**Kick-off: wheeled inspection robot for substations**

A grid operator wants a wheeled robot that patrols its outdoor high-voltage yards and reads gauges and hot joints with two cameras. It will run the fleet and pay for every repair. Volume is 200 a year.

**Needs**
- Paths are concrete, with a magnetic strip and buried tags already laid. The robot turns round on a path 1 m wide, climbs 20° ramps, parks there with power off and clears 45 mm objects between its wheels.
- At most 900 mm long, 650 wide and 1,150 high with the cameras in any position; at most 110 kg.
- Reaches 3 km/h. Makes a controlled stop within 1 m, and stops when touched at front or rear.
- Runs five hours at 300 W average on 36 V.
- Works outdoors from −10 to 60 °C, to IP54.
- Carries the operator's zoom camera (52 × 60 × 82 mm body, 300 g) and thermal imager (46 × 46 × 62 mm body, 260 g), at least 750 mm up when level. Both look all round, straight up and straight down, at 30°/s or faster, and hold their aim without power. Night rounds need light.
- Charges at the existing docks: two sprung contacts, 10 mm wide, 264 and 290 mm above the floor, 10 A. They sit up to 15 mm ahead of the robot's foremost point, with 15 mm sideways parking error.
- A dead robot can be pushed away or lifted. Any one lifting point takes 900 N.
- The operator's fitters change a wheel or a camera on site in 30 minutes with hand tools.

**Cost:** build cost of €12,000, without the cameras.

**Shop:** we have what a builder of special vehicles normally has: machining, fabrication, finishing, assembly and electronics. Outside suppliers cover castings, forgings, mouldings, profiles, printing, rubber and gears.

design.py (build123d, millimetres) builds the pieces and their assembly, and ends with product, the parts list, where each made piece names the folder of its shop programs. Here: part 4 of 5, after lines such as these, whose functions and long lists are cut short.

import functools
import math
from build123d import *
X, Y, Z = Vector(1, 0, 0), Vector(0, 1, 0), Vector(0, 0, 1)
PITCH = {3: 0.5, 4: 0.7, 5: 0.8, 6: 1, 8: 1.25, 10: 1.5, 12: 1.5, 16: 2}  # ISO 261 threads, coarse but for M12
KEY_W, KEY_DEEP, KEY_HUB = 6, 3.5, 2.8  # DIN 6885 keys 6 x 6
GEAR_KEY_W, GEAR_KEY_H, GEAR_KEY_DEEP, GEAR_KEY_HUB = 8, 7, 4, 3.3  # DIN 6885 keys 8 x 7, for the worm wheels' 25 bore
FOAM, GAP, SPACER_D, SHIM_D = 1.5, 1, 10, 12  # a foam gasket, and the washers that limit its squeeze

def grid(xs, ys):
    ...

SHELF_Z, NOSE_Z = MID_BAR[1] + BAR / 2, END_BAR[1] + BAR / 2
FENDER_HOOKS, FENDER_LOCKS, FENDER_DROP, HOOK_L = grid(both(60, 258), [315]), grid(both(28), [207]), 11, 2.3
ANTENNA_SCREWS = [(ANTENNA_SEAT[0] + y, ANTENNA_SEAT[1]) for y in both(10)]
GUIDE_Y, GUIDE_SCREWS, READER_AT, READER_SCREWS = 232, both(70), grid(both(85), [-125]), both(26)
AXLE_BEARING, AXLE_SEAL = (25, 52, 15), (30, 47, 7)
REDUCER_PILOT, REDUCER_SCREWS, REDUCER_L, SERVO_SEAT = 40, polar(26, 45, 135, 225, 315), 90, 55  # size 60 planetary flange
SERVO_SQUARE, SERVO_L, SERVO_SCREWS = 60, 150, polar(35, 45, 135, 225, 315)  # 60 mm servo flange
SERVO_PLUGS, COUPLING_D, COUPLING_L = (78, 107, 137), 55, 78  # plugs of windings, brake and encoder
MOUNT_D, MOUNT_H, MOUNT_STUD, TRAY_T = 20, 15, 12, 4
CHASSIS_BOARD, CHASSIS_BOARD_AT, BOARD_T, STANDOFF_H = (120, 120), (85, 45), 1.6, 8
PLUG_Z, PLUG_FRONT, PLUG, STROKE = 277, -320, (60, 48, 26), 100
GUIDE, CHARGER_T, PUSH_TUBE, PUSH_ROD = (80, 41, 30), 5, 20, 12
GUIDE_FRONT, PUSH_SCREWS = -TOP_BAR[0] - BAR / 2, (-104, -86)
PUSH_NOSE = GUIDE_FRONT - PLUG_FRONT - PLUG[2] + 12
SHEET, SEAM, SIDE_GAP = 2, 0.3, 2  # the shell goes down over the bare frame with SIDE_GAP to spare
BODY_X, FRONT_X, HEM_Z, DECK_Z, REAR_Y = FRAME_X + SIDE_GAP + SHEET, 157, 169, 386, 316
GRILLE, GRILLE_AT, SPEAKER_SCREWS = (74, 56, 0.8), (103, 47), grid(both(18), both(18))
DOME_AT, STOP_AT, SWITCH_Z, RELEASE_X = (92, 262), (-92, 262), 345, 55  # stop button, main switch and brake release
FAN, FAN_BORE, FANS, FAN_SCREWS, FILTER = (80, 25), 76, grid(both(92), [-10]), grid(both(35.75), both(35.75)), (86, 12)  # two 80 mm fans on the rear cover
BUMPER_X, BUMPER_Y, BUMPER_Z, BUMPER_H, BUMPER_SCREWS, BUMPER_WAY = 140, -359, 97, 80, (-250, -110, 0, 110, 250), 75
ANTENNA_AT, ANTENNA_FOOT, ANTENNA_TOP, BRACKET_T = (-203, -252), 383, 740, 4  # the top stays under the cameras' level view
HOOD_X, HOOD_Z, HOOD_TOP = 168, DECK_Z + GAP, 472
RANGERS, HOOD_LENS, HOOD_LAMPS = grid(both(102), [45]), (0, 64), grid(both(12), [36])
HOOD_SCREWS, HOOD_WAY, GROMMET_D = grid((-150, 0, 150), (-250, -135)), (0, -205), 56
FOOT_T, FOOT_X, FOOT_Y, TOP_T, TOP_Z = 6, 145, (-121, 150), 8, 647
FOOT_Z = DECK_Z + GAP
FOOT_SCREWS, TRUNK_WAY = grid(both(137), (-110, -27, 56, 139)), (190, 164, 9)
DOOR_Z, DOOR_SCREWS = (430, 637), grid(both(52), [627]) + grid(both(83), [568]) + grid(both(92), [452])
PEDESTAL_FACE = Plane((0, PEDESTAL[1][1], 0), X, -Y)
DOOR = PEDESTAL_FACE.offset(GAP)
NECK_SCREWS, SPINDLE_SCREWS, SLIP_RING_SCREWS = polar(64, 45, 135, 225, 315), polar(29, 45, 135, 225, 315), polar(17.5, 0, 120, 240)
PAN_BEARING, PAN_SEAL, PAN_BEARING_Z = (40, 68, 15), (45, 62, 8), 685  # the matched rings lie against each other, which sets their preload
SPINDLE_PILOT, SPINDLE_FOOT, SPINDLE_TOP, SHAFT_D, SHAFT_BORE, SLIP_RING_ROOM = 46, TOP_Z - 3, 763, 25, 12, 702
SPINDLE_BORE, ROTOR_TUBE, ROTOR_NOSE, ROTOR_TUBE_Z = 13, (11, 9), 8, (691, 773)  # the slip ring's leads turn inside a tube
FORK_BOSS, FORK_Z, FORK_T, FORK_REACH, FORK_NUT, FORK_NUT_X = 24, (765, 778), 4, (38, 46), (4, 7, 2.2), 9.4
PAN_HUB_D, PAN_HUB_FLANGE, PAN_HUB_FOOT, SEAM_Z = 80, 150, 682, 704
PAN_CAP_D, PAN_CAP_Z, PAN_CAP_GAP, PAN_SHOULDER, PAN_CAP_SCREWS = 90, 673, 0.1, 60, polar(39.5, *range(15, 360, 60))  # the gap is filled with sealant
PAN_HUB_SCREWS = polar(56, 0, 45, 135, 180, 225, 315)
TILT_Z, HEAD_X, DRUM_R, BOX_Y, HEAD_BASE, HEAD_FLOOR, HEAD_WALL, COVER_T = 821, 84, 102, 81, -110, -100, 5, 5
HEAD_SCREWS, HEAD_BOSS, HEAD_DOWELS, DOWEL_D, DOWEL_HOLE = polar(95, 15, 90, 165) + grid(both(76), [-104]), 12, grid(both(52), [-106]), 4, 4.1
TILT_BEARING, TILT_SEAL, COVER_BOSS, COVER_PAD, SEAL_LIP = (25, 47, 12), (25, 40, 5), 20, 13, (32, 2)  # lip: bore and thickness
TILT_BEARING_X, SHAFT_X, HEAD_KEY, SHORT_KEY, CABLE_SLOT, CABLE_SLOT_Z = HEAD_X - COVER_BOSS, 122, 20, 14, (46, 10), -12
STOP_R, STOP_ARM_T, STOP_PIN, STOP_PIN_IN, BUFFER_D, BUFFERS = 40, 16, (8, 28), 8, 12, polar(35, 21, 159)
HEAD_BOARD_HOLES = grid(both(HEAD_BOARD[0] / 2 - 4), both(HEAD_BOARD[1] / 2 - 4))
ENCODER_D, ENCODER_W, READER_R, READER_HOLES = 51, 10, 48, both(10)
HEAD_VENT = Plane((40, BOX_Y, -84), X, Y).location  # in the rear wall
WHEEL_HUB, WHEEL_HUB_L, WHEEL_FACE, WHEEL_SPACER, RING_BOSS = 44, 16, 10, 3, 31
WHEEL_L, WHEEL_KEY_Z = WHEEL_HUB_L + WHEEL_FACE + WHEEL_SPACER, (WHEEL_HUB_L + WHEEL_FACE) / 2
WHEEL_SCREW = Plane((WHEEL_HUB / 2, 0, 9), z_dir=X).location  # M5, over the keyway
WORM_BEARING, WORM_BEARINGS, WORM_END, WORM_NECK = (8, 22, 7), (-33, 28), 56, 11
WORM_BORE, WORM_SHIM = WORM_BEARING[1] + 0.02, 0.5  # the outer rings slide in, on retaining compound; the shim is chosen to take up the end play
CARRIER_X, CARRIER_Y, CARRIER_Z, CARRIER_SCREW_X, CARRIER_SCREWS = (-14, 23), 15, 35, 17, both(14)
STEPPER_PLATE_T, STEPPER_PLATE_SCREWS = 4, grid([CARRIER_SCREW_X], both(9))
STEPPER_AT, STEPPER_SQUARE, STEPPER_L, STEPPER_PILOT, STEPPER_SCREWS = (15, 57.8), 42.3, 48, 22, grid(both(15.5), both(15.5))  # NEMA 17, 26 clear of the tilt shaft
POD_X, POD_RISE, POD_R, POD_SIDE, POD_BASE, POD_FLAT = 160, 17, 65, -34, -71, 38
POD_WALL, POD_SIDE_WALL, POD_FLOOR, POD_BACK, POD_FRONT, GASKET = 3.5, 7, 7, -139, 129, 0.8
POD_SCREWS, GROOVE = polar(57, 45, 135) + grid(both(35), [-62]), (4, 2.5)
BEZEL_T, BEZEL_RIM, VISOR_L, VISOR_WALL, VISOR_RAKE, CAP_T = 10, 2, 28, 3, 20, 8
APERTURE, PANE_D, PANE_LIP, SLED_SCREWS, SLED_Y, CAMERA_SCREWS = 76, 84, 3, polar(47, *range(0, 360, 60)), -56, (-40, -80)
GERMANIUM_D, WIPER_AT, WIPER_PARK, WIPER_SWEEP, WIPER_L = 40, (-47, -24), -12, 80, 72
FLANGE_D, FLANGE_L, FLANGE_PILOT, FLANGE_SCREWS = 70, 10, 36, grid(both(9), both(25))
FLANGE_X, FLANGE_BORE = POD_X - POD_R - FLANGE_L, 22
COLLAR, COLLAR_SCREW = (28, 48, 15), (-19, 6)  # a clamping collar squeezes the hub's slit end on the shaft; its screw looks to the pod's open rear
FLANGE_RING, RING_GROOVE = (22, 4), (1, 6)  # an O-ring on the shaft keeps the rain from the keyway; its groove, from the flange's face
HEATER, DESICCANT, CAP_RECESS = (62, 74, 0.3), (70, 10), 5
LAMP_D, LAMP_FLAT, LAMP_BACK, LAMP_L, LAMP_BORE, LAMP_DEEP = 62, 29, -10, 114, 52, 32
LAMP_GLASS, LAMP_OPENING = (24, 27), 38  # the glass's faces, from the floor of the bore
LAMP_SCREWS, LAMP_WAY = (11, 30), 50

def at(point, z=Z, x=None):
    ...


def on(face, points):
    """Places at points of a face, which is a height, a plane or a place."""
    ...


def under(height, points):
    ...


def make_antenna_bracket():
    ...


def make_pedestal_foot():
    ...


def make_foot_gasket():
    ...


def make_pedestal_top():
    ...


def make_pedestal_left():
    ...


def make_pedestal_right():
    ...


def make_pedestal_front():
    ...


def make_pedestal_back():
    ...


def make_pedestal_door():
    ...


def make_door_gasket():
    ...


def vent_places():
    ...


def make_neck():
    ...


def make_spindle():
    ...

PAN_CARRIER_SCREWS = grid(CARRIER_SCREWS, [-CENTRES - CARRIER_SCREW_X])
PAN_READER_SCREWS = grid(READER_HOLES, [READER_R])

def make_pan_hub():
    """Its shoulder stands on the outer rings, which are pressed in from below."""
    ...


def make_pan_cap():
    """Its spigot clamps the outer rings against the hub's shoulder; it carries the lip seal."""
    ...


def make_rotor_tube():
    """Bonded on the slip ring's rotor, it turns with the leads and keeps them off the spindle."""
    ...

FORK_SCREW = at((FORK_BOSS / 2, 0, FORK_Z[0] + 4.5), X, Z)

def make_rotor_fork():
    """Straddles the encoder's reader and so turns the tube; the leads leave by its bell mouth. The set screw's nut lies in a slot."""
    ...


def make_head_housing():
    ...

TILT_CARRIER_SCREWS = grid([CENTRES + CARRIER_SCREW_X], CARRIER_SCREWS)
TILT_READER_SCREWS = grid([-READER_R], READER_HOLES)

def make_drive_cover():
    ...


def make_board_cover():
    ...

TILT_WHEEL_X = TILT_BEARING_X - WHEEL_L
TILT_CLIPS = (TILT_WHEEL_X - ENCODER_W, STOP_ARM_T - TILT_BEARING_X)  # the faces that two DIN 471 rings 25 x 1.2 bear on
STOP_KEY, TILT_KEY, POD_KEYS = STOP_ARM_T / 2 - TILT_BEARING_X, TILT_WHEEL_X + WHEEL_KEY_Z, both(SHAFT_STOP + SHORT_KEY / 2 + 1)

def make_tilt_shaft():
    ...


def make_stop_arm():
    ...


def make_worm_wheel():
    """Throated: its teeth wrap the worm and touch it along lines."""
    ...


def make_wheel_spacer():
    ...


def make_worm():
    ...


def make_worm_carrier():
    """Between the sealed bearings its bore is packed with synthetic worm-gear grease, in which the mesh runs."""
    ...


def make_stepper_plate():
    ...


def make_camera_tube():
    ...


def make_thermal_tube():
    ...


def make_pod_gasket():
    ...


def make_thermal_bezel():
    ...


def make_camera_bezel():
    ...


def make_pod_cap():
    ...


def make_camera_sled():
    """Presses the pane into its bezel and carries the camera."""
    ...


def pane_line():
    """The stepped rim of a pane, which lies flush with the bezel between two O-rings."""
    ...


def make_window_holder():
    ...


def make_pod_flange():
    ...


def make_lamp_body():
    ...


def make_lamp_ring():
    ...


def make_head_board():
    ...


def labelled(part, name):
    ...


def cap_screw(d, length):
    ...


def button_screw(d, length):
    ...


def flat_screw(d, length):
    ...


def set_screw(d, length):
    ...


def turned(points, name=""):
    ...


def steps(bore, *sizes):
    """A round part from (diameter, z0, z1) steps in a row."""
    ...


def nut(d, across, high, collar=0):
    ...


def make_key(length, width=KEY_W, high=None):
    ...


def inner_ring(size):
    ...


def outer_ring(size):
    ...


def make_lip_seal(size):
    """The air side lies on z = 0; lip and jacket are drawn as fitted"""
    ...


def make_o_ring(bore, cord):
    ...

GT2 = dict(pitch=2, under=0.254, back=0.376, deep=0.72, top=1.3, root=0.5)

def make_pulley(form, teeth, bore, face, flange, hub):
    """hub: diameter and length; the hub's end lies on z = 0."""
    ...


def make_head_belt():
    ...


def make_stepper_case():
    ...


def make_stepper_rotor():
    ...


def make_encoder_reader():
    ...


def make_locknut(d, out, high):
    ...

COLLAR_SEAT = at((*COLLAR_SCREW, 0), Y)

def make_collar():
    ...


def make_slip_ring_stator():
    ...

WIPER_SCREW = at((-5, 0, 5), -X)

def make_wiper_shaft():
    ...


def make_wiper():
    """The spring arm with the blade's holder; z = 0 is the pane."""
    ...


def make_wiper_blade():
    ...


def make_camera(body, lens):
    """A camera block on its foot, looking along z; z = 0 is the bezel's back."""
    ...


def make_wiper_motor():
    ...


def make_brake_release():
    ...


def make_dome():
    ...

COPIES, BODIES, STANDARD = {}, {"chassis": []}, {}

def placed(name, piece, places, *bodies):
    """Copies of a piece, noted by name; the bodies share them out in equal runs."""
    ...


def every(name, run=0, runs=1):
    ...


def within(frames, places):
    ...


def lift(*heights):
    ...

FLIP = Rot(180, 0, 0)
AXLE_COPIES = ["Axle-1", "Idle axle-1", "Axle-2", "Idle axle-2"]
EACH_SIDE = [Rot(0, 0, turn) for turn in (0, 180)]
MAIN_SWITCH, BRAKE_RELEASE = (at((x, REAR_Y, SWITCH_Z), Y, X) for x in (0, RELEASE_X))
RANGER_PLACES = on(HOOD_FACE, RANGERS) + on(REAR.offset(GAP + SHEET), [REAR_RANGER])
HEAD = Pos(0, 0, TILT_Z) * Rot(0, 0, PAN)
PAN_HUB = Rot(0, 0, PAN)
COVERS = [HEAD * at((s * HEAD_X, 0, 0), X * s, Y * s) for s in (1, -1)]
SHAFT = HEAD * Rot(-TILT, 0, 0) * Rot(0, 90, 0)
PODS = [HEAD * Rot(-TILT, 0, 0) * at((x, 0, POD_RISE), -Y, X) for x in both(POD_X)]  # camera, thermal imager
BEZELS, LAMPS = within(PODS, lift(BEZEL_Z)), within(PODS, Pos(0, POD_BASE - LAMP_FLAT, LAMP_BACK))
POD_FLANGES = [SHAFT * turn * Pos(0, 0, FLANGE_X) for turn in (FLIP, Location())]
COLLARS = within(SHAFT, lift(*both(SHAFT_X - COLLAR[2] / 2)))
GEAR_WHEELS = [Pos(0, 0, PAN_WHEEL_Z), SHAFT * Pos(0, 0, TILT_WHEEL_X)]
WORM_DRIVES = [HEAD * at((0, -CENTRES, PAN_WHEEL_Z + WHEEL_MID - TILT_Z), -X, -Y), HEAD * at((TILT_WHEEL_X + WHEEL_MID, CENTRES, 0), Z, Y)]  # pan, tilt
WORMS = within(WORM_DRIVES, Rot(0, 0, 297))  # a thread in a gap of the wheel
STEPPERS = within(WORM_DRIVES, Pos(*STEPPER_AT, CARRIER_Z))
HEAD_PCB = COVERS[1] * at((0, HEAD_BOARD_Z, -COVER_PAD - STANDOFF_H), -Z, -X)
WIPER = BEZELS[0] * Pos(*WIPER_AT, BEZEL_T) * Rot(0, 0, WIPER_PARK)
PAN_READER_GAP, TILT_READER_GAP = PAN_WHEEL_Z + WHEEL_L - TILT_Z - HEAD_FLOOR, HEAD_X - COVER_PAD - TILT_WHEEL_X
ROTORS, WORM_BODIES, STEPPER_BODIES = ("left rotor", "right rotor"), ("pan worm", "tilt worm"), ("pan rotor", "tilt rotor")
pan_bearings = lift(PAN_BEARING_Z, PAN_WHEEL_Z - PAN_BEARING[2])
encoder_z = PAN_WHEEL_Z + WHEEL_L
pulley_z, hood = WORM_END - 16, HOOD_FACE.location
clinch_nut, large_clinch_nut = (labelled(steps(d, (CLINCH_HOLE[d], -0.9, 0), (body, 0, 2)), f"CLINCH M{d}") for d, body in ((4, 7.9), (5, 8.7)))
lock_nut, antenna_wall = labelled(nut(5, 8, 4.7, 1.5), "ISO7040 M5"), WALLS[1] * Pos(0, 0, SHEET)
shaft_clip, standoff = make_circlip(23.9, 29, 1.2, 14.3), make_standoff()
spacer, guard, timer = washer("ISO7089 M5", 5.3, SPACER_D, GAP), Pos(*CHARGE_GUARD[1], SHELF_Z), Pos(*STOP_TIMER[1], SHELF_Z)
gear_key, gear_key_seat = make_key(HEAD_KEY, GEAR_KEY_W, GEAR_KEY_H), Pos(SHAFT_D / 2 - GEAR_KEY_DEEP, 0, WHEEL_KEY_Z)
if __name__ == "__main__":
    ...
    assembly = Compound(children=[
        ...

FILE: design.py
        *placed("Hood screw", button_screw(4, 8), under(DECK_Z - SHEET, HOOD_SCREWS[::2]) + on(HOOD_Z + SHEET, HOOD_SCREWS[1::2])),  # Hood screw
        *placed("Ranger", turned([(0, -22), (24, -22), (24, 0), (31, 0), (31, 2), (29, 4), (21, 4), (20, 3), (20, -2), (0, -2)]), RANGER_PLACES),  # Ranger
        *placed("Ranger membrane", steps(0, (40, -2, 2)), RANGER_PLACES),  # Ranger membrane
        *placed("Ranger nut", steps(48, (56, 0, 5)), within(RANGER_PLACES, under(-SHEET, [(0, 0)]))),  # Ranger nut
        *placed("Path camera", turned([(0, -24), (9, -24), (9, 0), (11.5, 0), (11.5, 2), (10, 3), (6, 3), (5, 2), (0, 2.6)]), on(hood, [HOOD_LENS])),  # Path camera
        *placed("Path camera nut", nut(18, 24, 4), within(hood, under(-SHEET, [HOOD_LENS]))),  # Path camera nut
        *placed("Status lamp", turned([(0, -16), (3, -16), (3, 0), (4.5, 0), (4.5, 0.8), (3.5, 1.8), (0, 2.5)]), on(hood, HOOD_LAMPS)),  # Status lamp
        *placed("Status lamp nut", nut(6, 10, 3), within(hood, under(-SHEET, HOOD_LAMPS))),  # Status lamp nut
        *placed("Satellite antenna", make_dome(), on(DECK_Z, [DOME_AT])),  # Satellite antenna
        *placed("Satellite antenna nut", nut(12, 17, 4), under(DECK_Z - SHEET, [DOME_AT])),  # Satellite antenna nut
        *placed("Stop button", steps(0, (22, -40, 0), (29.5, 0, 11), (16, 11, 20)), on(DECK_Z, [STOP_AT])),  # Stop button
        *placed("Stop button head", turned([(0, 20), (20, 20), (20, 30), (16, 36), (0, 39)]), on(DECK_Z, [STOP_AT])),  # Stop button head
        *placed("Stop button nut", steps(22, (29, 0, 6)), under(DECK_Z - SHEET, [STOP_AT])),  # Stop button nut
        *placed("Main switch", steps(0, (22, -28, 0), (30, 0, 5), (18, 5, 14)), MAIN_SWITCH),  # Main switch
        *placed("Main switch nut", steps(22, (29, 0, 6)), MAIN_SWITCH * Pos(0, 0, -SHEET) * FLIP),  # Main switch nut
        *placed("Brake release", make_brake_release(), BRAKE_RELEASE),  # Brake release
        *placed("Brake release nut", steps(22, (29, 0, 6)), BRAKE_RELEASE * Pos(0, 0, -SHEET) * FLIP),  # Brake release nut
        *placed("Antenna bracket", make_antenna_bracket(), Pos()),  # Antenna bracket
        *placed("Antenna bracket screw", button_screw(5, 10), on(antenna_wall * Pos(0, 0, GAP + BRACKET_T), ANTENNA_SCREWS)),  # Antenna bracket screw
        *placed("Antenna", steps(0, (12, -11, 0), (20, 0, 45), (16, 45, ANTENNA_TOP - ANTENNA_FOOT - 12), (18, ANTENNA_TOP - ANTENNA_FOOT - 12, ANTENNA_TOP - ANTENNA_FOOT)), on(ANTENNA_FOOT, [ANTENNA_AT])),  # Antenna
        *placed("Antenna nut", nut(12, 17, 4), under(ANTENNA_FOOT - BRACKET_T, [ANTENNA_AT])),  # Antenna nut

        *placed("Foot gasket", make_foot_gasket(), lift(DECK_Z)),  # Foot gasket
        *placed("Foot spacer", steps(6.1, (SHIM_D, 0, GAP)), on(DECK_Z, FOOT_SCREWS)),  # Foot spacer
        *placed("Pedestal foot", make_pedestal_foot(), lift(FOOT_Z)),  # Pedestal foot
        *placed("Pedestal left", make_pedestal_left(), Pos()),  # Pedestal left
        *placed("Pedestal right", make_pedestal_right(), Pos()),  # Pedestal right
        *placed("Pedestal front", make_pedestal_front(), Pos()),  # Pedestal front
        *placed("Pedestal back", make_pedestal_back(), Pos()),  # Pedestal back
        *placed("Pedestal top", make_pedestal_top(), lift(TOP_Z - TOP_T)),  # Pedestal top
        *placed("Pedestal screw", button_screw(6, 16), on(FOOT_Z + FOOT_T, FOOT_SCREWS)),  # Pedestal screw
        *placed("Door clinch nut", clinch_nut, within(PEDESTAL_FACE.location, under(-SHEET, DOOR_SCREWS))),  # Door clinch nut
        *placed("Door gasket", make_door_gasket(), PEDESTAL_FACE.location),  # Door gasket
        *placed("Door spacer", spacer, on(PEDESTAL_FACE, DOOR_SCREWS)),  # Door spacer
        *placed("Pedestal door", make_pedestal_door(), DOOR.location),  # Pedestal door
        *placed("Door screw", button_screw(4, 8), on(DOOR.offset(SHEET), DOOR_SCREWS)),  # Door screw

        *placed("Neck", make_neck(), Pos()),  # Neck
        *placed("Neck screw", cap_screw(8, 20), under(TOP_Z - TOP_T, NECK_SCREWS)),  # Neck screw
        *placed("Vent plug", steps(0, (6, -7, 0), (8, 0, 1)), vent_places()),  # Vent plug
        *placed("Spindle", make_spindle(), Pos()),  # Spindle
        *placed("Spindle screw", cap_screw(5, 20), under(SPINDLE_FOOT, SPINDLE_SCREWS)),  # Spindle screw
        *placed("Slip ring stator", make_slip_ring_stator(), lift(SPINDLE_FOOT)),  # Slip ring stator
        *placed("Slip ring rotor", steps(0, (12, 4, 42), (ROTOR_NOSE, 42, 54)), PAN_HUB * Pos(0, 0, SPINDLE_FOOT), "head"),  # Slip ring rotor
        *placed("Slip ring screw", cap_screw(4, 8), under(SPINDLE_FOOT - 2.5, SLIP_RING_SCREWS)),  # Slip ring screw
        *placed("Rotor tube", make_rotor_tube(), PAN_HUB, "head"),  # Rotor tube
        *placed("Rotor fork", make_rotor_fork(), PAN_HUB, "head"),  # Rotor fork
        *placed("Fork nut", labelled(nut(*FORK_NUT), "ISO4035 M4"), PAN_HUB * FORK_SCREW * Pos(0, 0, FORK_NUT_X - FORK_NUT[2] - FORK_BOSS / 2), "head"),  # Fork nut
        *placed("Fork set screw", set_screw(4, 6), PAN_HUB * FORK_SCREW * Pos(0, 0, 6 - (FORK_BOSS - ROTOR_TUBE[0]) / 2), "head"),  # Fork set screw
        *placed("Pan hub", make_pan_hub(), PAN_HUB, "head"),  # Pan hub
        *placed("Pan seal", make_lip_seal(PAN_SEAL), lift(PAN_CAP_Z), "head"),  # Pan seal
        *placed("Pan bearing outer", outer_ring(PAN_BEARING), pan_bearings, "head"),  # Pan bearing outer
        *placed("Pan bearing inner", inner_ring(PAN_BEARING), pan_bearings),  # Pan bearing inner
        *placed("Pan cap", make_pan_cap(), PAN_HUB, "head"),  # Pan cap
        *placed("Pan cap screw", flat_screw(4, 16), within(PAN_HUB, under(PAN_CAP_Z, PAN_CAP_SCREWS)), "head"),  # Pan cap screw
        *placed("Pan hub screw", cap_screw(5, 16), within(PAN_HUB, under(SEAM_Z, PAN_HUB_SCREWS)), "head"),  # Pan hub screw
        *placed("Pan key", gear_key, GEAR_WHEELS[0] * gear_key_seat),  # Pan key
        *placed("Worm wheel", make_worm_wheel(), GEAR_WHEELS, "chassis", "pods"),  # Worm wheel
        *placed("Wheel spacer", make_wheel_spacer(), within(GEAR_WHEELS, lift(WHEEL_L - WHEEL_SPACER)), "chassis", "pods"),  # Wheel spacer
        *placed("Wheel set screw", set_screw(5, 6), GEAR_WHEELS[1] * WHEEL_SCREW * Pos(0, 0, 6 + (SHAFT_D - WHEEL_HUB) / 2 + GEAR_KEY_H - GEAR_KEY_DEEP), "pods"),  # Wheel set screw
        *placed("Encoder ring", steps(SHAFT_D + 0.04, (ENCODER_D, 0, ENCODER_W)), [Pos(0, 0, encoder_z), SHAFT * Pos(0, 0, TILT_CLIPS[0])], "chassis", "pods"),  # Encoder ring
        *placed("Locknut", make_locknut(SHAFT_D, 38, 7), lift(encoder_z + ENCODER_W)),  # Locknut
        *placed("Encoder reader", make_encoder_reader(), [PAN_HUB * Pos(0, 0, encoder_z) * Rot(0, 0, 90), HEAD * at((TILT_CLIPS[0], 0, 0), X, -Y)], "head"),  # Encoder reader
        *placed("Pan reader spacer", steps(4.3, (8, 0, PAN_READER_GAP)), on(HEAD * Pos(0, 0, HEAD_FLOOR), PAN_READER_SCREWS), "head"),  # Pan reader spacer
        *placed("Pan reader screw", cap_screw(4, 50), within(PAN_HUB, under(SEAM_Z, PAN_READER_SCREWS)), "head"),  # Pan reader screw
        *placed("Tilt reader spacer", steps(4.3, (8, 0, TILT_READER_GAP)), on(COVERS[0] * Pos(0, 0, TILT_WHEEL_X - HEAD_X), TILT_READER_SCREWS), "head"),  # Tilt reader spacer
        *placed("Tilt reader screw", cap_screw(4, 55), on(COVERS[0], TILT_READER_SCREWS), "head"),  # Tilt reader screw

        *placed("Head housing", make_head_housing(), HEAD, "head"),  # Head housing
        *placed("Head vent", steps(0, (12, -10, 0), (17, 0, 6)), HEAD * HEAD_VENT, "head"),  # Head vent
        *placed("Drive cover", make_drive_cover(), COVERS[0], "head"),  # Drive cover
        *placed("Board cover", make_board_cover(), COVERS[1], "head"),  # Board cover
        *placed("Cover dowel", labelled(steps(0, (DOWEL_D, 0, 12)), "ISO2338 4x12"), within(COVERS, on(-12.5, HEAD_DOWELS)), "head"),  # Cover dowel
        *placed("Cover screw", button_screw(4, 12), within(COVERS, on(0, HEAD_SCREWS)), "head"),  # Cover screw
        *placed("Tilt bearing outer", outer_ring(TILT_BEARING), within(COVERS, lift(-COVER_BOSS)), "head"),  # Tilt bearing outer
        *placed("Tilt bearing inner", inner_ring(TILT_BEARING), within(COVERS, lift(-COVER_BOSS)), "pods"),  # Tilt bearing inner
        *placed("Tilt seal", make_lip_seal(TILT_SEAL), within(COVERS, Pos(0, 0, -SEAL_LIP[1]) * FLIP), "head"),  # Tilt seal
        *placed("Tilt shaft", make_tilt_shaft(), SHAFT, "pods"),  # Tilt shaft
        *placed("Tilt key", gear_key, GEAR_WHEELS[1] * gear_key_seat, "pods"),  # Tilt key
        *placed("Flange O-ring", make_o_ring(*FLANGE_RING), within(POD_FLANGES, lift(sum(RING_GROOVE) / 2)), "pods"),  # Flange O-ring
        *placed("Pod key", make_key(SHORT_KEY), [SHAFT * Pos(FLANGE_BORE / 2 - KEY_DEEP, 0, z) for z in POD_KEYS], "pods"),  # Pod key
        *placed("Stop key", make_key(SHORT_KEY), SHAFT * Pos(SHAFT_D / 2 - KEY_DEEP, 0, STOP_KEY), "pods"),  # Stop key
        *placed("Tilt circlip", shaft_clip, within(SHAFT, lift(TILT_CLIPS[0] - 1.2, TILT_CLIPS[1])), "pods"),  # Tilt circlip
        *placed("Stop arm", make_stop_arm(), SHAFT * Pos(0, 0, TILT_CLIPS[1]) * FLIP, "pods"),  # Stop arm
        *placed("Stop pin", labelled(steps(0, (STOP_PIN[0], 0, STOP_PIN[1])), "ISO2338 8x28"), within(COVERS[1], under(STOP_PIN_IN - COVER_PAD, BUFFERS)), "head"),  # Stop pin
        *placed("Stop buffer", steps(STOP_PIN[0] - 0.4, (BUFFER_D, 0, 20)), within(COVERS[1], under(-COVER_PAD, BUFFERS)), "head"),  # Stop buffer

        *placed("Head standoff", standoff, on(HEAD_PCB * Pos(0, 0, -STANDOFF_H), HEAD_BOARD_HOLES), "head"),  # Head standoff
        *placed("Head board", make_head_board(), HEAD_PCB, "head"),  # Head board
        *placed("Head board screw", cap_screw(3, 6), on(HEAD_PCB * Pos(0, 0, BOARD_T), HEAD_BOARD_HOLES), "head"),  # Head board screw

        *placed("Worm carrier", make_worm_carrier(), WORM_DRIVES, "head"),  # Worm carrier
        *placed("Pan carrier screw", cap_screw(5, 30), within(PAN_HUB, under(SEAM_Z, PAN_CARRIER_SCREWS)), "head"),  # Pan carrier screw
        *placed("Tilt carrier screw", button_screw(5, 25), on(COVERS[0], TILT_CARRIER_SCREWS), "head"),  # Tilt carrier screw
        *placed("Worm", make_worm(), WORMS, *WORM_BODIES),  # Worm
        *placed("Worm shim", steps(16, (WORM_BEARING[1] - 0.1, -WORM_SHIM, 0)), within(WORM_DRIVES, lift(WORM_BEARINGS[0])), "head"),  # Worm shim
        *placed("Worm bearing outer", outer_ring(WORM_BEARING), within(WORM_DRIVES, lift(*WORM_BEARINGS)), "head"),  # Worm bearing outer
        *placed("Worm bearing inner", inner_ring(WORM_BEARING), within(WORM_DRIVES, lift(*WORM_BEARINGS)), *WORM_BODIES),  # Worm bearing inner
        *placed("Stepper plate", make_stepper_plate(), within(WORM_DRIVES, lift(CARRIER_Z)), "head"),  # Stepper plate
        *placed("Stepper plate screw", button_screw(4, 12), within(WORM_DRIVES, on(CARRIER_Z + STEPPER_PLATE_T, STEPPER_PLATE_SCREWS)), "head"),  # Stepper plate screw
        *placed("Stepper motor", make_stepper_case(), STEPPERS, "head"),  # Stepper motor
        *placed("Stepper rotor", make_stepper_rotor(), STEPPERS, *STEPPER_BODIES),  # Stepper rotor
        *placed("Stepper screw", cap_screw(3, 8), within(STEPPERS, on(STEPPER_PLATE_T, STEPPER_SCREWS)), "head"),  # Stepper screw
        *placed("Worm pulley", make_pulley(GT2, 40, 8, 7, 1, (18, 7)), within(WORMS, lift(pulley_z)), *WORM_BODIES),  # Worm pulley
        *placed("Stepper pulley", make_pulley(GT2, 20, 5, 7, 1, (16, 7)), within(STEPPERS, lift(pulley_z - CARRIER_Z)), *STEPPER_BODIES),  # Stepper pulley
        *placed("Worm set screw", set_screw(4, 5), within(WORMS, at((8.5, 0, pulley_z + 3.5), X)), *WORM_BODIES),  # Worm set screw
        *placed("Stepper set screw", set_screw(4, 5), within(STEPPERS, at((7, 0, pulley_z + 3.5 - CARRIER_Z), X)), *STEPPER_BODIES),  # Stepper set screw
        *placed("Head belt", make_head_belt(), within(WORM_DRIVES, lift(pulley_z + 11.5)), "head"),  # Head belt

        *placed("Camera tube", make_camera_tube(), PODS[0], "pods"),  # Camera tube
        *placed("Thermal tube", make_thermal_tube(), PODS[1], "pods"),  # Thermal tube
        *placed("Pod flange", make_pod_flange(), POD_FLANGES, "pods"),  # Pod flange
        *placed("Flange screw", flat_screw(5, 16), within(POD_FLANGES, under(0, FLANGE_SCREWS)), "pods"),  # Flange screw
        *placed("Pod collar", make_collar(), COLLARS, "pods"),  # Pod collar
        *placed("Collar screw", cap_screw(6, 16), within(COLLARS, COLLAR_SEAT), "pods"),  # Collar screw
        *placed("Pod gasket", make_pod_gasket(), within(PODS, lift(POD_BACK - 0.9, POD_FRONT - 0.1)), "pods"),  # Pod gasket
        *placed("Camera bezel", make_camera_bezel(), BEZELS[0], "pods"),  # Camera bezel
        *placed("Thermal bezel", make_thermal_bezel(), BEZELS[1], "pods"),  # Thermal bezel
        *placed("Bezel screw", flat_screw(3, 16), within(BEZELS, on(BEZEL_T, POD_SCREWS)), "pods"),  # Bezel screw
        *placed("Pod cap", make_pod_cap(), within(PODS, lift(POD_BACK - GASKET)), "pods"),  # Pod cap
        *placed("Desiccant", steps(0, (DESICCANT[0], 0, DESICCANT[1])), within(PODS, lift(POD_BACK - GASKET - CAP_RECESS)), "pods"),  # Desiccant
        *placed("Cap screw", flat_screw(3, 16), within(PODS, under(POD_BACK - GASKET - CAP_T, POD_SCREWS)), "pods"),  # Cap screw
        *placed("Pane O-ring", make_o_ring(PANE_D - 5, 2.5), within(BEZELS, lift(1, 6)), "pods"),  # Pane O-ring
        *placed("Camera window", turned([(0, 2), *pane_line(), (0, BEZEL_T)]), BEZELS[0], "pods"),  # Camera window
        *placed("Window holder", make_window_holder(), BEZELS[1], "pods"),  # Window holder
        *placed("Germanium window", steps(0, (GERMANIUM_D, BEZEL_T - 3, BEZEL_T)), BEZELS[1], "pods"),  # Germanium window
        *placed("Window heater", steps(HEATER[0], (HEATER[1], -HEATER[2], 0)), [bezel * Pos(0, 0, pane_line()[0][1]) * turn for bezel, turn in zip(BEZELS, EACH_SIDE[::-1])], "pods"),  # Window heater
        *placed("Camera sled", make_camera_sled(), BEZELS, "pods"),  # Camera sled
        *placed("Sled screw", cap_screw(3, 8), within(BEZELS, under(-SHEET, SLED_SCREWS)), "pods"),  # Sled screw
        *placed("Zoom camera", make_camera((52, 60, 82), (56, 14)), BEZELS[0], "pods"),  # Zoom camera
        *placed("Thermal imager", make_camera((46, 46, 62), (44, 32)), BEZELS[1], "pods"),  # Thermal imager
        *placed("Camera screw", button_screw(4, 10), within(BEZELS, [at((0, SLED_Y - SHEET, z), -Y) for z in CAMERA_SCREWS]), "pods"),  # Camera screw
        *placed("Wiper motor", make_wiper_motor(), WIPER, "pods"),  # Wiper motor
        *placed("Wiper shaft", make_wiper_shaft(), WIPER, "wiper"),  # Wiper shaft
        *placed("Wiper", make_wiper(), WIPER, "wiper"),  # Wiper
        *placed("Wiper blade", make_wiper_blade(), WIPER, "wiper"),  # Wiper blade
        *placed("Wiper set screw", set_screw(3, 3), WIPER * WIPER_SCREW * Pos(0, 0, -0.5), "wiper"),  # Wiper set screw
        *placed("Lamp cable sleeve", steps(8.4, (10.04, -POD_FLOOR, 0)), within(LAMPS, at((0, LAMP_FLAT, LAMP_WAY), -Y)), "pods"),  # Lamp cable sleeve
        *placed("Lamp body", make_lamp_body(), LAMPS, "pods"),  # Lamp body
        *placed("Lamp screw", cap_screw(5, 20), within(LAMPS, [at((0, LAMP_FLAT - 14, z), -Y) for z in LAMP_SCREWS]), "pods"),  # Lamp screw
        *placed("LED reflector", turned([(0, 0), (25.9, 0), (25.9, 24), (24, 24), (18, 13), (8, 5), (4, 5), (3, 8), (0, 9)]), within(LAMPS, lift(LAMP_L - LAMP_DEEP)), "pods"),  # LED reflector
        *placed("Lamp glass", steps(0, (LAMP_BORE - 0.2, *LAMP_GLASS)), within(LAMPS, lift(LAMP_L - LAMP_DEEP)), "pods"),  # Lamp glass
        *placed("Lamp ring", make_lamp_ring(), within(LAMPS, lift(LAMP_L - LAMP_DEEP + LAMP_GLASS[1])), "pods"),  # Lamp ring
        *placed("Lamp plug", Box(10, 6, 18), within(PODS, Pos(0, POD_BASE + POD_FLOOR + 3, -50)), "pods"),  # Lamp plug
    ])

# ---------------------------------------------------------------- pieces

PALE, BLACK, STEEL, ALLOY, STAINLESS = "#d9dcd6 paint", "#17181a paint", "steel C45", "aluminium 6061-T6", "stainless steel 304"
SHEET_ALLOY, CAST_ALLOY = "aluminium 5052-H32", "aluminium A356"
MADE = {  # material and finish: pieces
    (SHEET_ALLOY, PALE): ["Deck", "Left side", "Right side", "Front cover", "Rear cover", "Fender roof", "Fender skirt", "Fender back", "Antenna bracket",
                          "Pedestal foot", "Pedestal left", "Pedestal right", "Pedestal front", "Pedestal back", "Pedestal top", "Pedestal door", "Lamp ring"],
    (SHEET_ALLOY, BLACK): ["Tub", "Front apron", "Rear apron", "Bumper bar", "Sensor hood", "Hood cheek", "Rim ring"],
    (SHEET_ALLOY, "aluminium"): ["Battery cradle", "Battery clamp", "Electronics tray", "Power tray", "Charger base", "Camera sled", "Stepper plate"],
    (SHEET_ALLOY, "#b4b6b4 paint"): ["Grille"],
    (ALLOY, PALE): ["Neck", "Drive cover", "Board cover", "Camera bezel", "Thermal bezel", "Pod cap", "Pod flange", "Lamp body"],
    (ALLOY, "black"): ["Side plate", "Cross member", "End bar", "Bearing housing", "Jack block", "Pan hub", "Pan cap", "Window holder"],
    (ALLOY, "aluminium"): ["Bridge", "Motor plate", "Motor post", "Axle spacer", "Axle sleeve", "Wheel spacer", "Rotor tube", "Worm carrier", "Stop arm"],
    ("aluminium 6063-T6", PALE): ["Camera tube", "Thermal tube"],
    (CAST_ALLOY, PALE): ["Head housing"],
    (CAST_ALLOY, "aluminium"): ["Rim"],
    (STEEL, "zinc steel"): ["Axle", "Idle axle", "Hub bush"],
    ("structural steel S700MC", "zinc steel"): ["Tow eye"],
    (STEEL, "bright steel"): ["Worm"],
    (STAINLESS, "stainless steel"): ["Idler slide"],
    ("stainless steel 303", "stainless steel"): ["Spindle", "Tilt shaft"],
    ("copper", "copper"): ["Contact bar"],
    ("acetal (POM)", "black plastic"): ["Plug head", "Plug guide"],
    ("PA12", "black plastic"): ["Plug well", "Rotor fork"],
    ("rubber EPDM", "black rubber"): ["Pod gasket"],
    ("foam", "black rubber"): ["Side gasket", "Bracket gasket", "Nose gasket", "Tail gasket", "Front gasket", "Rear gasket", "Foot gasket", "Door gasket", "Hood gasket", "Plug seal"],  # closed-cell EPDM
    ("FR4", "green"): ["Chassis board", "Head board"],
}


def xyz(point):
    return [round(v, 3) for v in (point.position if isinstance(point, Location) else Vector(point))]


def threads(places, d, depth, pitch=None, male=False):
    return [{"male": male, "d": d, "pitch": pitch or PITCH[d], "from": xyz(place), "to": xyz(place * Pos(0, 0, -depth))} for place in places]


def stud(d, top, length, pitch=None):
    return threads(lift(top), d, length, pitch, True)


def bought(name, finish, material, grams, tapped=(), **more):
    return {"bought": name, "finish": finish, "material": material, "grams": grams, **({"threads": tapped} if tapped else {}), **more}


def panel_nut(d, pitch, high, material="brass"):
    return bought(f"panel nut M{d} x {pitch}", "nickel" if material == "brass" else "black plastic", material, round(d * high / 24, 1), threads(lift(high), d, high, pitch))


def circlip(name, grams):
    return bought(name, "blackened spring steel", "spring steel", grams, flexible=True)


def key(size, grams):
    return bought(f"key {size} with round ends, DIN 6885", "bright steel", STEEL, grams)


def seal(size, grams):
    return bought("rotary shaft seal {} x {} x {}, type AS, nbr".format(*size), "black rubber", "rubber", grams)


SERVO = "brushless servo motor 36 V 400 W, 1.27 N m, 3000 rpm, 60 mm flange, with encoder and spring brake 24 V 0.7 N m with hand release"
REDUCER = "right-angle planetary gearbox 40:1, size 60"
STEPPER = "stepper motor NEMA 17, 48 long, 24 V 1.5 A, 0.55 N m, shaft 5 with flat"
PUSH = "linear actuator 24 V, 100 mm stroke, 150 N, 15 mm/s, with limit switches and potentiometer"
IDLER, SLIP_RING = "belt idler 80 x 33 of polyamide on sealed bearings, its stud tapped M5", "capsule slip ring 22 mm, 24 ways of 2 A, with Ethernet pairs"
ENCODER, PAN_BALLS = "absolute magnetic ring encoder, bore 25, RS-485", "angular contact ball bearing 7008, 40 x 68 x 15, sealed, matched back to back with light preload"
RANGER, STOP = "ultrasonic ranger M48, 24 V, RS-485, IP67", "emergency stop button with 40 mm mushroom, latching, normally closed, IP65"
WIPER_MOTOR = "planetary gear motor 16 mm, 24 V, 0.3 N m, with potentiometer and sealed M10 nose"
WIPER_ARM, AIR_FILTER = "sprung wiper arm 0.9 N with 60 mm rubber blade", "louvred filter hood with mat for an 80 mm fan, IP54, with M4 inserts"
CAMERA_FOOT = threads([at((0, SLED_Y, z), -Y) for z in CAMERA_SCREWS], 4, 10)
BOUGHT = {
    "Guide sensor": bought("magnetic guide sensor bar, 16 channels, 24 V, RS-485", "black plastic", "ABS", 150, threads(on(0, grid(GUIDE_SCREWS, [0])), 4, 10)),
    "Tag reader": bought("UHF tag reader with antenna, 24 V 3 W, RS-485", "black plastic", "ABS", 140, threads(on(0, grid(READER_SCREWS, [0])), 4, 10)),
    "Safety edge": bought("safety edge 568 mm on its rail, ends cut back 25 mm at 45 degrees, hollow profile 24 x 45, two normally closed contacts", "black rubber", "rubber EPDM", 460, threads([at((x, 0, 0), Y) for x in BUMPER_SCREWS], 4, 9)),
    "Axle bearing outer": {"bought": "BEARING 6205"}, "Axle bearing inner": {"bought": "BEARING 6205"},
    "Tilt bearing outer": {"bought": "BEARING 6005"}, "Tilt bearing inner": {"bought": "BEARING 6005"},
    "Worm bearing outer": {"bought": "BEARING 608"}, "Worm bearing inner": {"bought": "BEARING 608"},
    "Pan bearing outer": bought(PAN_BALLS, "bright steel", "bearing steel 100Cr6", 125), "Pan bearing inner": bought(PAN_BALLS, "bright steel", "bearing steel 100Cr6", 65),
    "Housing circlip": circlip("bore circlip DIN 472 52 x 2, groove 55 x 2.15", 8),
    "Axle circlip": circlip("shaft circlip DIN 471 25 x 1.2, groove 23.9 x 1.3", 1.8), "Tilt circlip": circlip("shaft circlip DIN 471 25 x 1.2, groove 23.9 x 1.3", 1.8),
    "Pulley circlip": circlip("shaft circlip DIN 471 20 x 1.2, groove 19 x 1.3", 1.3),
    "Axle seal": seal(AXLE_SEAL, 16), "Pan seal": seal(PAN_SEAL, 25), "Tilt seal": seal(TILT_SEAL, 9),
    "Pulley key": key("6 x 6 x 25", 6.7), "Coupling key": key("6 x 6 x 25", 6.7), "Wheel key": key("6 x 6 x 25", 6.7),
    "Pan key": key("8 x 7 x 20", 8), "Tilt key": key("8 x 7 x 20", 8), "Pod key": key("6 x 6 x 14", 3.6),
    "Stop key": key("6 x 6 x 14", 3.6), "Reducer key": key("5 x 5 x 25", 4.7), "Servo key": key("5 x 5 x 20", 3.7),
    "Axle pulley": bought("timing pulley HTD 8M, 30 teeth, 30 mm belt, bore 20, keyway", "aluminium", "aluminium 7075", 390),
    "Drive belt": bought("timing belt HTD 8M, 30 wide, endless, 968 long, 121 teeth", "black rubber", "rubber", 139, flexible=True),
    "Idler hub": bought(IDLER, "zinc steel", "steel", 90, threads(lift(0), 5, 18)), "Idler roller": bought(IDLER, "black plastic", "PA6", 230),
    "Reducer case": bought(REDUCER, "aluminium", "aluminium", 1250, threads(on(0, REDUCER_SCREWS), 5, 12) + threads(on(at((0, SERVO_SEAT, -REDUCER_L), Y, X), SERVO_SCREWS), 4, 12)),
    "Reducer output": bought(REDUCER, "bright steel", "steel", 560), "Reducer input": bought(REDUCER, "bright steel", "steel", 110),
    "Coupling": bought("jaw coupling 55 x 78 with steel hubs, 60 N m lasting, 120 at peak, bores 14 and 20 with keyways", "bright steel", "steel", 900, threads([at((0, COUPLING_D / 2, 15), Y)], 6, 20) + threads([at((0, COUPLING_D / 2, COUPLING_L - 15), Y)], 6, 17)),
    "Servo motor": bought(SERVO, "black paint", "aluminium", 1350), "Servo rotor": bought(SERVO, "bright steel", "steel", 450),
    "Tyre": bought("tubeless pneumatic tyre 11 x 4.00-5", "#2b2b2c rubber", "rubber", 1300),
    "Tyre valve": bought("screw-in tyre valve M8, with thread sealant", "nickel", "brass", 8, stud(8, 0, 12)),
    "Battery": bought("lithium iron phosphate battery 36 V 50 Ah of high-temperature cells, discharge to 70 C and charge to 55 C, in a flame-retardant box, with protection, balancing, thermistor, heater mat and RS-485 charge gauge", "#2d4f7c plastic", "ABS V0", 17000),
    "Battery plug": bought("keyed battery plug, 2 poles, 50 A", "grey plastic", "PC", 35),
    "Servo drive": bought("servo drive 20-50 V, 15 A lasting, 45 A peak, RS-485, with quick-stop, forward-limit and reverse-limit inputs and a braking resistor", "black paint", "aluminium", 260),
    "Converter 24 V": bought("DC-DC converter 36 V to 24 V 10 A", "aluminium", "aluminium", 240),
    "Converter 12 V": bought("DC-DC converter 36 V to 12 V 10 A", "aluminium", "aluminium", 240),
    "Rubber mount": bought("rubber buffer mount 20 x 15 M5, two studs 12 mm", "black", "steel and rubber", 18, stud(5, 0, MOUNT_STUD) + stud(5, MOUNT_H + MOUNT_STUD, MOUNT_STUD)),
    "Computer": bought("fanless computer 15-36 V 25 W, -20 to 70 C, with six isolated serial ports and satellite receiver", "dark grey paint", "aluminium", 850),
    "Ethernet switch": bought("Ethernet switch, 5 ports, 12 V 3 W", "dark grey paint", "steel", 190),
    "Radio bridge": bought("5.8 GHz radio bridge 12 V 6 W, with antenna socket", "aluminium", "aluminium", 180),
    "Contactor": bought("DC contactor 60 V 50 A, coil 24 V", "black plastic", "PA6", 160),
    "Fuse": bought("fuse holder with fuse 58 V 50 A", "black plastic", "PA6", 35),
    "Distribution block": bought("distribution block, 2 poles, 80 A, with five 50 A ways and two 15 A branch fuses", "grey plastic", "PA6", 70),
    "Charge guard": bought("blocking diode with fuse, 60 V 15 A, on a metal base", "black plastic", "PA6", 60),
    "Battery pad": bought("self-adhesive EPDM foam strip 40 x 3, 200 long", "black rubber", "foam", 4),
    "Stop timer": bought("true off-delay relay 24 V, set to 2 s, contact 5 A", "grey plastic", "PC", 60),
    "Cable clip": bought("stand-off cable clip for a 16 mm rod and a 3.5 mm cable", "black plastic", "PA6", 1.5),
    "Fender hook": bought("flanged spacer bush 5.3 x 8 x 2.3, flange 14 x 1.5", "stainless steel", "stainless steel", 2),
    "Side spacer": bought("flanged spacer bush 5.3 x 8 x 4, flange 14 x 1.5", "stainless steel", "stainless steel", 2.5),
    "Drain valve": bought("push-in rubber drain valve for a 9 mm hole, slit", "black rubber", "rubber EPDM", 1),
    "Fan": bought("axial fan 80 x 80 x 25 with closed corners, 24 V 7 W, 100 m3/h, 150 Pa", "black plastic", "PBT", 90),
    "Air filter": bought(AIR_FILTER, "#d9dcd6 plastic", "ASA", 45, threads(under(0, FAN_SCREWS), 4, 9)), "Filter mat": bought(AIR_FILTER, "dark grey", "felt", 2),
    "Brake release": bought("twist-to-lock pull handle 22 mm, IP65, with two Bowden cables and a normally closed contact", "black plastic", "PA6", 130, stud(22, -0.5, 13, 1.5)), "Brake release nut": panel_nut(22, 1.5, 6, "PA6"),
    "Foot spacer": bought("shim ring 6 x 12 x 1, DIN 988", "stainless steel", "stainless steel", 0.7),
    "Hood grommet": bought("sealing grommet for a 56 mm hole and five 3.5 mm cables, 2 mm panel", "black rubber", "rubber EPDM", 23),
    **{name: bought("male-female hexagon standoff M3 x 8 + 5, brass", "brass", "brass", 1.6, stud(3, 0, 5) + threads(lift(STANDOFF_H), 3, 7)) for name in ("Chassis standoff", "Head standoff")},
    "Push rod case": bought(PUSH, "aluminium", "aluminium", 330, threads([at((0, SHELF_Z + CHARGER_T - PLUG_Z, GUIDE_FRONT - y), -Y) for y in PUSH_SCREWS], 4, 10)),
    "Push rod": bought(PUSH, "stainless steel", "stainless steel", 90, threads(lift(PUSH_NOSE), 3, 10)),
    "Guide rod": bought("ground stainless shaft 8 x 160, one end tapped M3", "stainless steel", "stainless steel", 62, threads(lift(0), 3, 10)),
    "Lead tube": bought("glass-fibre tube 6 x 4, 150 long", "black plastic", "glass fibre", 4.5),
    "Dock sensor": bought("optical dock sensor M18, 24 V, IP67", "#2c4f9e plastic", "PBT", 22, stud(18, 0, 18, 1)), "Dock sensor nut": panel_nut(18, 1, 4),
    "Speaker": bought("weatherproof loudspeaker 44 mm, 8 ohm 3 W", "black plastic", "ABS", 45, threads(on(0, SPEAKER_SCREWS), 3, 6)),
    "Ranger": bought(RANGER, "#d0d2d2 paint", "aluminium", 95, stud(48, 0, 22, 1.5)), "Ranger membrane": bought(RANGER, "black plastic", "PBT", 6), "Ranger nut": panel_nut(48, 1.5, 5, "PA6"),
    "Path camera": bought("path camera M18, USB 5 V 2 W, IP67", "#b9bcbc paint", "aluminium", 25, stud(18, 0, 24, 1)), "Path camera nut": panel_nut(18, 1, 4),
    "Status lamp": bought("LED signal lamp 6 mm, 24 V, with resistor", "nickel", "brass", 3, stud(6, 0, 12, 0.5)), "Status lamp nut": panel_nut(6, 0.5, 3),
    "Satellite antenna": bought("satellite antenna, dome 42 mm, M12 stud", "#d9dcd6 plastic", "ASA", 35, stud(12, 0, 14, 1)), "Satellite antenna nut": panel_nut(12, 1, 4),
    "Stop button": bought(STOP, "yellow plastic", "PA6", 42, stud(22, -0.5, 13, 1.5)), "Stop button head": bought(STOP, "red plastic", "PA6", 14), "Stop button nut": panel_nut(22, 1.5, 6, "PA6"),
    "Main switch": bought("battery isolator switch 22 mm, 48 V 50 A", "black plastic", "PA6", 45, stud(22, -0.5, 13, 1.5)), "Main switch nut": panel_nut(22, 1.5, 6, "PA6"),
    "Antenna": bought("glass-fibre rod antenna 5.8 GHz, 357 long, M12 bulkhead socket", "#9a9c9c plastic", "glass fibre", 105, stud(12, 0, 11, 1)), "Antenna nut": panel_nut(12, 1, 4),
    "Cable bush": bought("rubber cable bush for a 9 mm hole and a 3 mm cable", "black rubber", "rubber EPDM", 1),
    "Lamp cable sleeve": bought("nylon cable bush for a 10 mm hole, 7 long", "black plastic", "PA6", 0.2),
    "Vent plug": bought("membrane vent plug M6", "dark grey plastic", "PA6", 1, stud(6, 0, 7)),
    "Head vent": bought("membrane vent plug M12 x 1.5 with O-ring, 1.6 l/min at 7 kPa", "dark grey plastic", "PA6", 3, stud(12, 0, 10)),
    "Desiccant": bought("self-adhesive silica gel capsule 70 x 10 of polycarbonate, 25 g, with indicator", "white plastic", "PC", 30),
    "Window heater": bought("self-adhesive foil ring heater 74 x 62, 24 V 3 W, self-regulating, with a thermostat that closes below 20 C", "black plastic", "polyimide", 1),
    "Slip ring stator": bought(SLIP_RING, "black plastic", "PBT", 40), "Slip ring rotor": bought(SLIP_RING, "black plastic", "PBT", 10),
    "Encoder ring": bought(ENCODER, "dark grey", "stainless steel", 85), "Encoder reader": bought(ENCODER, "black plastic", "PBT", 14, threads(on(ENCODER_W, grid([READER_R], READER_HOLES)), 4, ENCODER_W)),
    "Locknut": bought("bearing locknut KM5, M25 x 1.5, self-locking", "zinc steel", "steel", 28, threads(lift(7), SHAFT_D, 7, 1.5)),
    "Pod collar": bought("one-piece clamping collar 28 x 48 x 15, M6", "aluminium", "aluminium", 45, threads([at((COLLAR_SCREW[0], -1, 0), Y)], 6, 12)),
    # A stock gear with a plain hub on one side, as its seller bores it: its throat needs a hob that copies the worm.
    "Worm wheel": bought("throated worm wheel, module 1.25, 60 teeth, for a right-hand single-start worm of 15 pitch diameter, face 10, hub 44 x 16, bore 25 H7, keyway DIN 6885 8 x 3.3, tapped M5",
                         "bronze", "phosphor bronze", 490, threads([WHEEL_SCREW], 5, 6)),
    "Worm shim": bought("shim ring 16 x 22 x 0.5, DIN 988", "bright steel", "steel", 0.7),
    **{name: bought(f"aluminium spacer sleeve 8 x 4.3 x {length}", "aluminium", "aluminium", 3) for name, length in (("Pan reader spacer", PAN_READER_GAP), ("Tilt reader spacer", TILT_READER_GAP))},
    "Stop buffer": bought("rubber sleeve 12 x 7.6, 20 long", "black rubber", "rubber", 2),
    "Stepper motor": bought(STEPPER, "black paint", "steel", 280, threads(on(0, STEPPER_SCREWS), 3, 4.5)), "Stepper rotor": bought(STEPPER, "bright steel", "steel", 90),
    "Worm pulley": bought("timing pulley GT2, 40 teeth, 6 mm belt, bore 8", "aluminium", "aluminium 6061", 16, threads([at((9, 0, 3.5), X)], 4, 5)),
    "Stepper pulley": bought("timing pulley GT2, 20 teeth, 6 mm belt, bore 5", "aluminium", "aluminium 6061", 6, threads([at((8, 0, 3.5), X)], 4, 5.5)),
    "Head belt": bought("timing belt GT2, 6 wide, endless, 180 long, 90 teeth", "black rubber", "rubber", 1.5, flexible=True),
    "Camera window": bought("stepped window of coated glass 84 x 8", "clear", "glass", 98),
    "Germanium window": bought("coated germanium window 40 x 3", "#a86ad0 paint", "germanium", 20),
    "Zoom camera": bought("zoom camera block 1080p 30x, 12 V 5 W, Ethernet", "black plastic", "ABS", 300, CAMERA_FOOT),
    "Thermal imager": bought("thermal imager core 640 x 512 with 25 mm lens, 12 V 3 W, Ethernet", "black plastic", "aluminium", 260, CAMERA_FOOT),
    "Wiper motor": bought(WIPER_MOTOR, "black paint", "steel", 48, stud(10, 0, BEZEL_T)), "Wiper shaft": bought(WIPER_MOTOR, "stainless steel", "stainless steel", 3),
    "Wiper": bought(WIPER_ARM, "black plastic", "stainless steel", 7, threads([WIPER_SCREW], 3, 3)), "Wiper blade": bought(WIPER_ARM, "black rubber", "rubber EPDM", 0.4),
    "Lamp plug": bought("keyed in-line plug and socket, 3 poles, on a self-adhesive base", "white plastic", "PA6", 0.8),
    "LED reflector": bought("LED module 24 V 5 W with reflector and driver, 52 mm", "chrome", "aluminium", 35),
    "Lamp glass": bought("glass disc 52 x 3", "clear", "glass", 16),
}

# ---------------------------------------------------------------- order of assembly


def way(copy, axis=Z):
    """A copy's own axis, as it lies in the robot."""
    name, k = copy.rsplit("-", 1)
    return xyz(Location((0, 0, 0), COPIES[name][int(k) - 1].orientation) * Pos(axis))


def put(copies, axis=Z, travel=40):
    """Copies come in along an axis of their own; those that come the same way share a step."""
    ways = {}
    for copy in [copies] if isinstance(copies, str) else copies:
        ways.setdefault(tuple(way(copy, axis)), []).append(copy)
    return [{"put": names, "from": list(direction), "travel": travel} for direction, names in ways.items()]


def bring(copies, direction, travel):
    return [{"put": [copies] if isinstance(copies, str) else copies, "from": xyz(direction), "travel": travel}]


def steer(copy, *moves):
    return [{"put": [copy], "path": [xyz(move) for move in moves]}]


def group(name, first, *steps):
    return [{"group": name, "steps": [{"put": [first] if isinstance(first, str) else first}, *sum(steps, [])]}]


def bearing(name, k, axis, travel):
    return bring([f"{name} outer-{k}", f"{name} inner-{k}"], way(f"{name} outer-{k}", axis), travel)


def axle_steps(k):
    """One stub axle in its housing, then in the side plate with its pulley's key."""
    axle = AXLE_COPIES[k - 1]
    return [*group(f"axle {k}", f"Bearing housing-{k}", bearing("Axle bearing", 2 * k, -Z, 50), put([f"Axle spacer-{k}", f"Axle sleeve-{k}"], -Z), bearing("Axle bearing", 2 * k - 1, -Z, 30),
                   put(f"Housing circlip-{k}", -Z), put(f"Axle seal-{k}", -Z), put(axle, Z, 130), put(f"Axle circlip-{k}", -Z, 90)),
            *bring(f"@axle {k}", way(axle), 90), *put(every("Housing screw", k - 1, 4), Z, 120),
            *put(f"Pulley key-{k}", X, 200)]


def belt_steps(belt, pulleys, direction):
    """A belt goes on with both its flanged pulleys."""
    return group(belt, pulleys, [{"put": [belt], "in_place": "threaded"}]) + bring(f"@{belt}", direction, 80)


def side_steps(k):
    mine, inward = lambda name: every(name, k - 1, 2), way(f"Side plate-{k}", -Z)
    gearmotor = group(f"gearmotor {k}", [f"Reducer {part}-{k}" for part in ("case", "output", "input")], put(f"Motor plate-{k}", Z, 50), put(mine("Reducer screw"), Z, 60),
                      put(f"Reducer key-{k}", X, 90), group(f"servo {k}", [f"Servo motor-{k}", f"Servo rotor-{k}"], put(f"Servo key-{k}", X, 40)),
                      bring(f"@servo {k}", Z, 50), put(mine("Servo screw"), Z, 170))
    return group(f"side {k}", f"Side plate-{k}", axle_steps(2 * k - 1), axle_steps(2 * k),
                 group(f"idler {k}", f"Idler slide-{k}", bring([f"Idler hub-{k}", f"Idler roller-{k}"], inward, 20), put(f"Idler screw-{k}")), bring(f"@idler {k}", inward, 90),
                 put(mine("Jack block"), Z, 120), put(mine("Slide screw") + mine("Anchor screw"), Z, 120),
                 belt_steps(f"Drive belt-{k}", mine("Axle pulley"), inward), put(mine("Pulley circlip"), -Z), put(f"Jack screw-{k}", Z, 80),
                 bring([f"Servo drive-{k}", ("Converter 24 V-1", "Converter 12 V-1")[k - 1]], inward, 80), put(mine("Wall unit screw"), Z, 80),
                 put(f"Coupling key-{k}", X, 200), put(f"Coupling-{k}", -Z),
                 put(mine("Motor post"), -Z, 130), put(mine("Post screw"), Z, 130), put("Cable clip-1", -Z, 60) if k == 1 else [], gearmotor, bring(f"@gearmotor {k}", inward, 50), put(mine("Motor plate screw"), Z, 150),
                 put(mine("Coupling set screw"), Z, 60))


def wheel_steps(k):
    return [*group(f"wheel {k}", f"Rim-{k}", put(f"Hub bush-{k}", Z, 60), put(f"Tyre valve-{k}", Z), put(f"Tyre-{k}", -Z, 100), put(f"Rim ring-{k}", -Z), put(every("Rim screw", k - 1, 4))),
            *put(f"Wheel key-{k}", X, 60), *bring(f"@wheel {k}", way(f"Rim-{k}"), 110), *put(f"Wheel washer-{k}"), *put(f"Wheel nut-{k}")]


def fender_steps(k):
    """Its hooks go on first, in the open; its two nuts lie under the skirt, between the wheels."""
    mine, out = lambda name: every(name, k - 1, 2), Vector(way(f"Fender back-{k}", X))
    return [*put(mine("Fender hook"), Z, 130), *put(mine("Hook nut"), Z, 130),
            *group(f"fender {k}", f"Fender back-{k}", put(f"Fender skirt-{k}", X, 130), put(f"Fender roof-{k}", Z, 60)), *steer(f"@fender {k}", Z * FENDER_DROP, out * 11, Z * 6, out * 130),
            *put(mine("Fender washer"), Z, 130), *put(mine("Fender nut"), Z, 130)]


def worm_steps(k):
    mine, outward = lambda name: every(name, k - 1, 2), way(f"Worm carrier-{k}")
    return group(f"worm drive {k}", f"Worm carrier-{k}", put(f"Worm shim-{k}", Z, 80),
                 group(f"worm {k}", f"Worm-{k}", bearing("Worm bearing", 2 * k - 1, -Z, 20), bearing("Worm bearing", 2 * k, Z, 40)), bring(f"@worm {k}", outward, 80),
                 put(f"Stepper plate-{k}"), put(mine("Stepper plate screw")), bring([f"Stepper motor-{k}", f"Stepper rotor-{k}"], -Vector(outward), 80), put(mine("Stepper screw"), Z, 80),
                 belt_steps(f"Head belt-{k}", [f"Worm pulley-{k}", f"Stepper pulley-{k}"], outward), put(f"Worm set screw-{k}", Z, 20), put(f"Stepper set screw-{k}", Z, 20))


def pod_steps(k):
    """Its collar's screw and its plugs are reached through the open rear; the cap goes on last."""
    mine, kind = lambda name: every(name, k - 1, 2), ("Camera", "Thermal")[k - 1]
    ahead, (back, front), (inner, outer) = way(f"Lamp body-{k}"), mine("Pod gasket"), mine("Pane O-ring")
    pane = put("Camera window-1", -Z) if k == 1 else put("Window holder-1", -Z) + put("Germanium window-1")
    wiper = bring(["Wiper motor-1", "Wiper shaft-1"], -Vector(ahead), 110) + put(["Wiper-1", "Wiper blade-1"]) + put("Wiper set screw-1", Z, 30) if k == 1 else []
    bezel = group(f"bezel {k}", f"{kind} bezel-1", put(outer, -Z), pane, put(f"Window heater-{k}", -Z), put(inner, -Z), put(f"Camera sled-{k}", -Z), put(mine("Sled screw"), Z, 110),
                  put(("Zoom camera-1", "Thermal imager-1")[k - 1], -Z, 110), put(mine("Camera screw")), wiper)
    return [*group(f"pod {k}", f"{kind} tube-1", put(f"Pod flange-{k}", -Z), put(mine("Flange screw")), steer(f"Pod collar-{k}", Vector(way(f"Pod flange-{k}")) * 20, Vector(ahead) * -170),
                   put(f"Lamp cable sleeve-{k}"), put(f"Lamp body-{k}", -Y), put(mine("Lamp screw"), Z, 70),
                   put(f"LED reflector-{k}", Z, 60), put(f"Lamp glass-{k}"), put(f"Lamp ring-{k}"), put(f"Lamp plug-{k}", -Z, 110),
                   put(front), bezel, bring(f"@bezel {k}", ahead, 120), put(mine("Bezel screw"), Z, 50)),
            *put(f"Flange O-ring-{k}", Z, 50), *put(f"Pod key-{k}", X, 130), *bring(f"@pod {k}", way(f"Pod flange-{k}"), 50), *put(f"Collar screw-{k}", Z, 170),
            *put(back, -Z), *group(f"cap {k}", f"Pod cap-{k}", put(f"Desiccant-{k}")), *bring(f"@cap {k}", -Vector(ahead), 40), *put(mine("Cap screw"))]


def head_steps():
    """The slip ring goes in while both sides are open, and its crimped leads get their plug housings over the spindle.
    The pods' cables come threaded through the tilt shaft, and every lead is plugged into the board before its cover is closed."""
    across, rearward = (Vector(way("Head housing-1", axis)) for axis in (X, Y))
    spindle = group("pan spindle", "Pan hub-1", bearing("Pan bearing", 2, -Z, 60), bearing("Pan bearing", 1, -Z, 40), put("Pan cap-1", -Z), put(every("Pan cap screw")),
                    put("Pan seal-1", -Z), put("Spindle-1", -Z, 110), steer("Pan key-1", X * 8, Z * 50))
    drive_side = group("drive side", "Drive cover-1", put("Tilt seal-1"), bearing("Tilt bearing", 1, -Z, 30), put("Tilt shaft-1", -Z, 70), put("Wheel spacer-2", -Z, 200), put("Tilt key-1", X, 130),
                       put("Worm wheel-2", -Z, 200), put("Wheel set screw-1", Z, 110), put("Encoder ring-2", -Z, 170), put("Tilt circlip-1", -Z, 160), put(every("Tilt reader spacer"), -Z, 200),
                       put("Encoder reader-2", -Z, 170), put(every("Tilt reader screw"), Z, 80), worm_steps(2), bring("@worm drive 2", rearward, 90), put(every("Tilt carrier screw")))
    board_side = group("board side", "Board cover-1", put("Tilt seal-2"), bearing("Tilt bearing", 2, -Z, 30), put(every("Stop pin")), put(every("Stop buffer")), put(every("Head standoff")),
                       put("Head board-1"), put(every("Head board screw")))
    slip_ring = group("slip ring", ["Slip ring stator-1", "Slip ring rotor-1"], put("Rotor tube-1"))
    fork = group("fork", "Rotor fork-1", bring("Fork nut-1", -Z, 20))
    return group("head", "Head housing-1", put(every("Cover dowel")), put("Head vent-1"), worm_steps(1), bring("@worm drive 1", -across, 140), steer("Worm wheel-1", rearward * 12, Z * 10, across * 130),
                 spindle, bring("@pan spindle", -Z, 60), put(every("Pan hub screw"), Z, 70), put(every("Pan carrier screw"), Z, 70),
                 steer("Wheel spacer-1", Z * 25, across * 130), steer("Encoder ring-1", Z * 22, rearward * 12, across * 130), steer("Locknut-1", Z * 12, across * 130), bring(every("Pan reader spacer"), across, 110),
                 bring("Encoder reader-1", across, 110), put(every("Pan reader screw"), Z, 70),
                 put("Neck-1", -Z, 70), put(every("Spindle screw")), put(every("Vent plug")), slip_ring, bring("@slip ring", -Z, 140), put(every("Slip ring screw")),
                 fork, steer("@fork", Z * 10, across * 130), put("Fork set screw-1", Z, 110),
                 drive_side, bring("@drive side", across, 210), put(every("Cover screw", 0, 2)),
                 put("Tilt circlip-2", -Z, 90), steer("Stop key-1", Vector(way("Stop key-1", X)) * 8, -across * 90), put("Stop arm-1", Z, 90),
                 board_side, bring("@board side", -across, 80), put(every("Cover screw", 1, 2)), pod_steps(1), pod_steps(2))


def panel_steps(*names):
    """Parts that go through a panel from outside, with a nut behind."""
    return [step for name in names for step in put(every(name), Z, 50) + put(every(f"{name} nut"), Z, 45)]


def filter_steps(run):
    return [step for pair in zip(every("Air filter", run, 2), every("Filter mat", run, 2)) for step in put(list(pair))]


def gasket_steps(name):
    return put(f"{name} gasket-1", Z, 20) + put(every(f"{name} spacer"), Z, 20)


def end_steps(k, out, apron, bush):
    mine = lambda name: every(name, k - 1, 2)
    return [*bring(mine("Tow eye"), out, 100), *group(f"bumper {k}", f"Bumper bar-{k}", put(f"Safety edge-{k}", -Y), put(mine("Safety edge screw"))), *bring(f"@bumper {k}", out, 90),
            *bring(apron, out, 80), *put(mine("Bumper screw") + mine("Tow eye screw"), Z, 230), *put(bush)]


def frame_steps():
    tub = group("tub", "Tub-1", put(every("Guide sensor") + every("Tag reader"), -Z), put(every("Sensor screw"), Z, 100), put(every("Drain valve"), -Z))
    battery = group("battery", "Battery cradle-1", put(every("Cradle clinch nut"), Z, 20), put("Battery-1"))
    return [*side_steps(1), {"put": ["@side 1"]}, *bring(every("Cross member") + every("End bar"), -X, 300), *put(every("Frame screw", 0, 2), Z, 130),
            *side_steps(2), *bring("@side 2", -X, 290), *put(every("Frame screw", 1, 2), Z, 130),
            *battery, *bring("@battery", -Z, 190), *put(every("Cradle screw"), Z, 130), *tub, *bring("@tub", -Z, 110), *put(every("Tub screw")),
            *end_steps(1, -Y, "Front apron-1", "Cable bush-1"), *end_steps(2, Y, "Rear apron-1", "Cable bush-3"), *put(["Nose gasket-1", "Tail gasket-1"], Z, 230),
            *put(every("Side gasket"), Z, 130)]
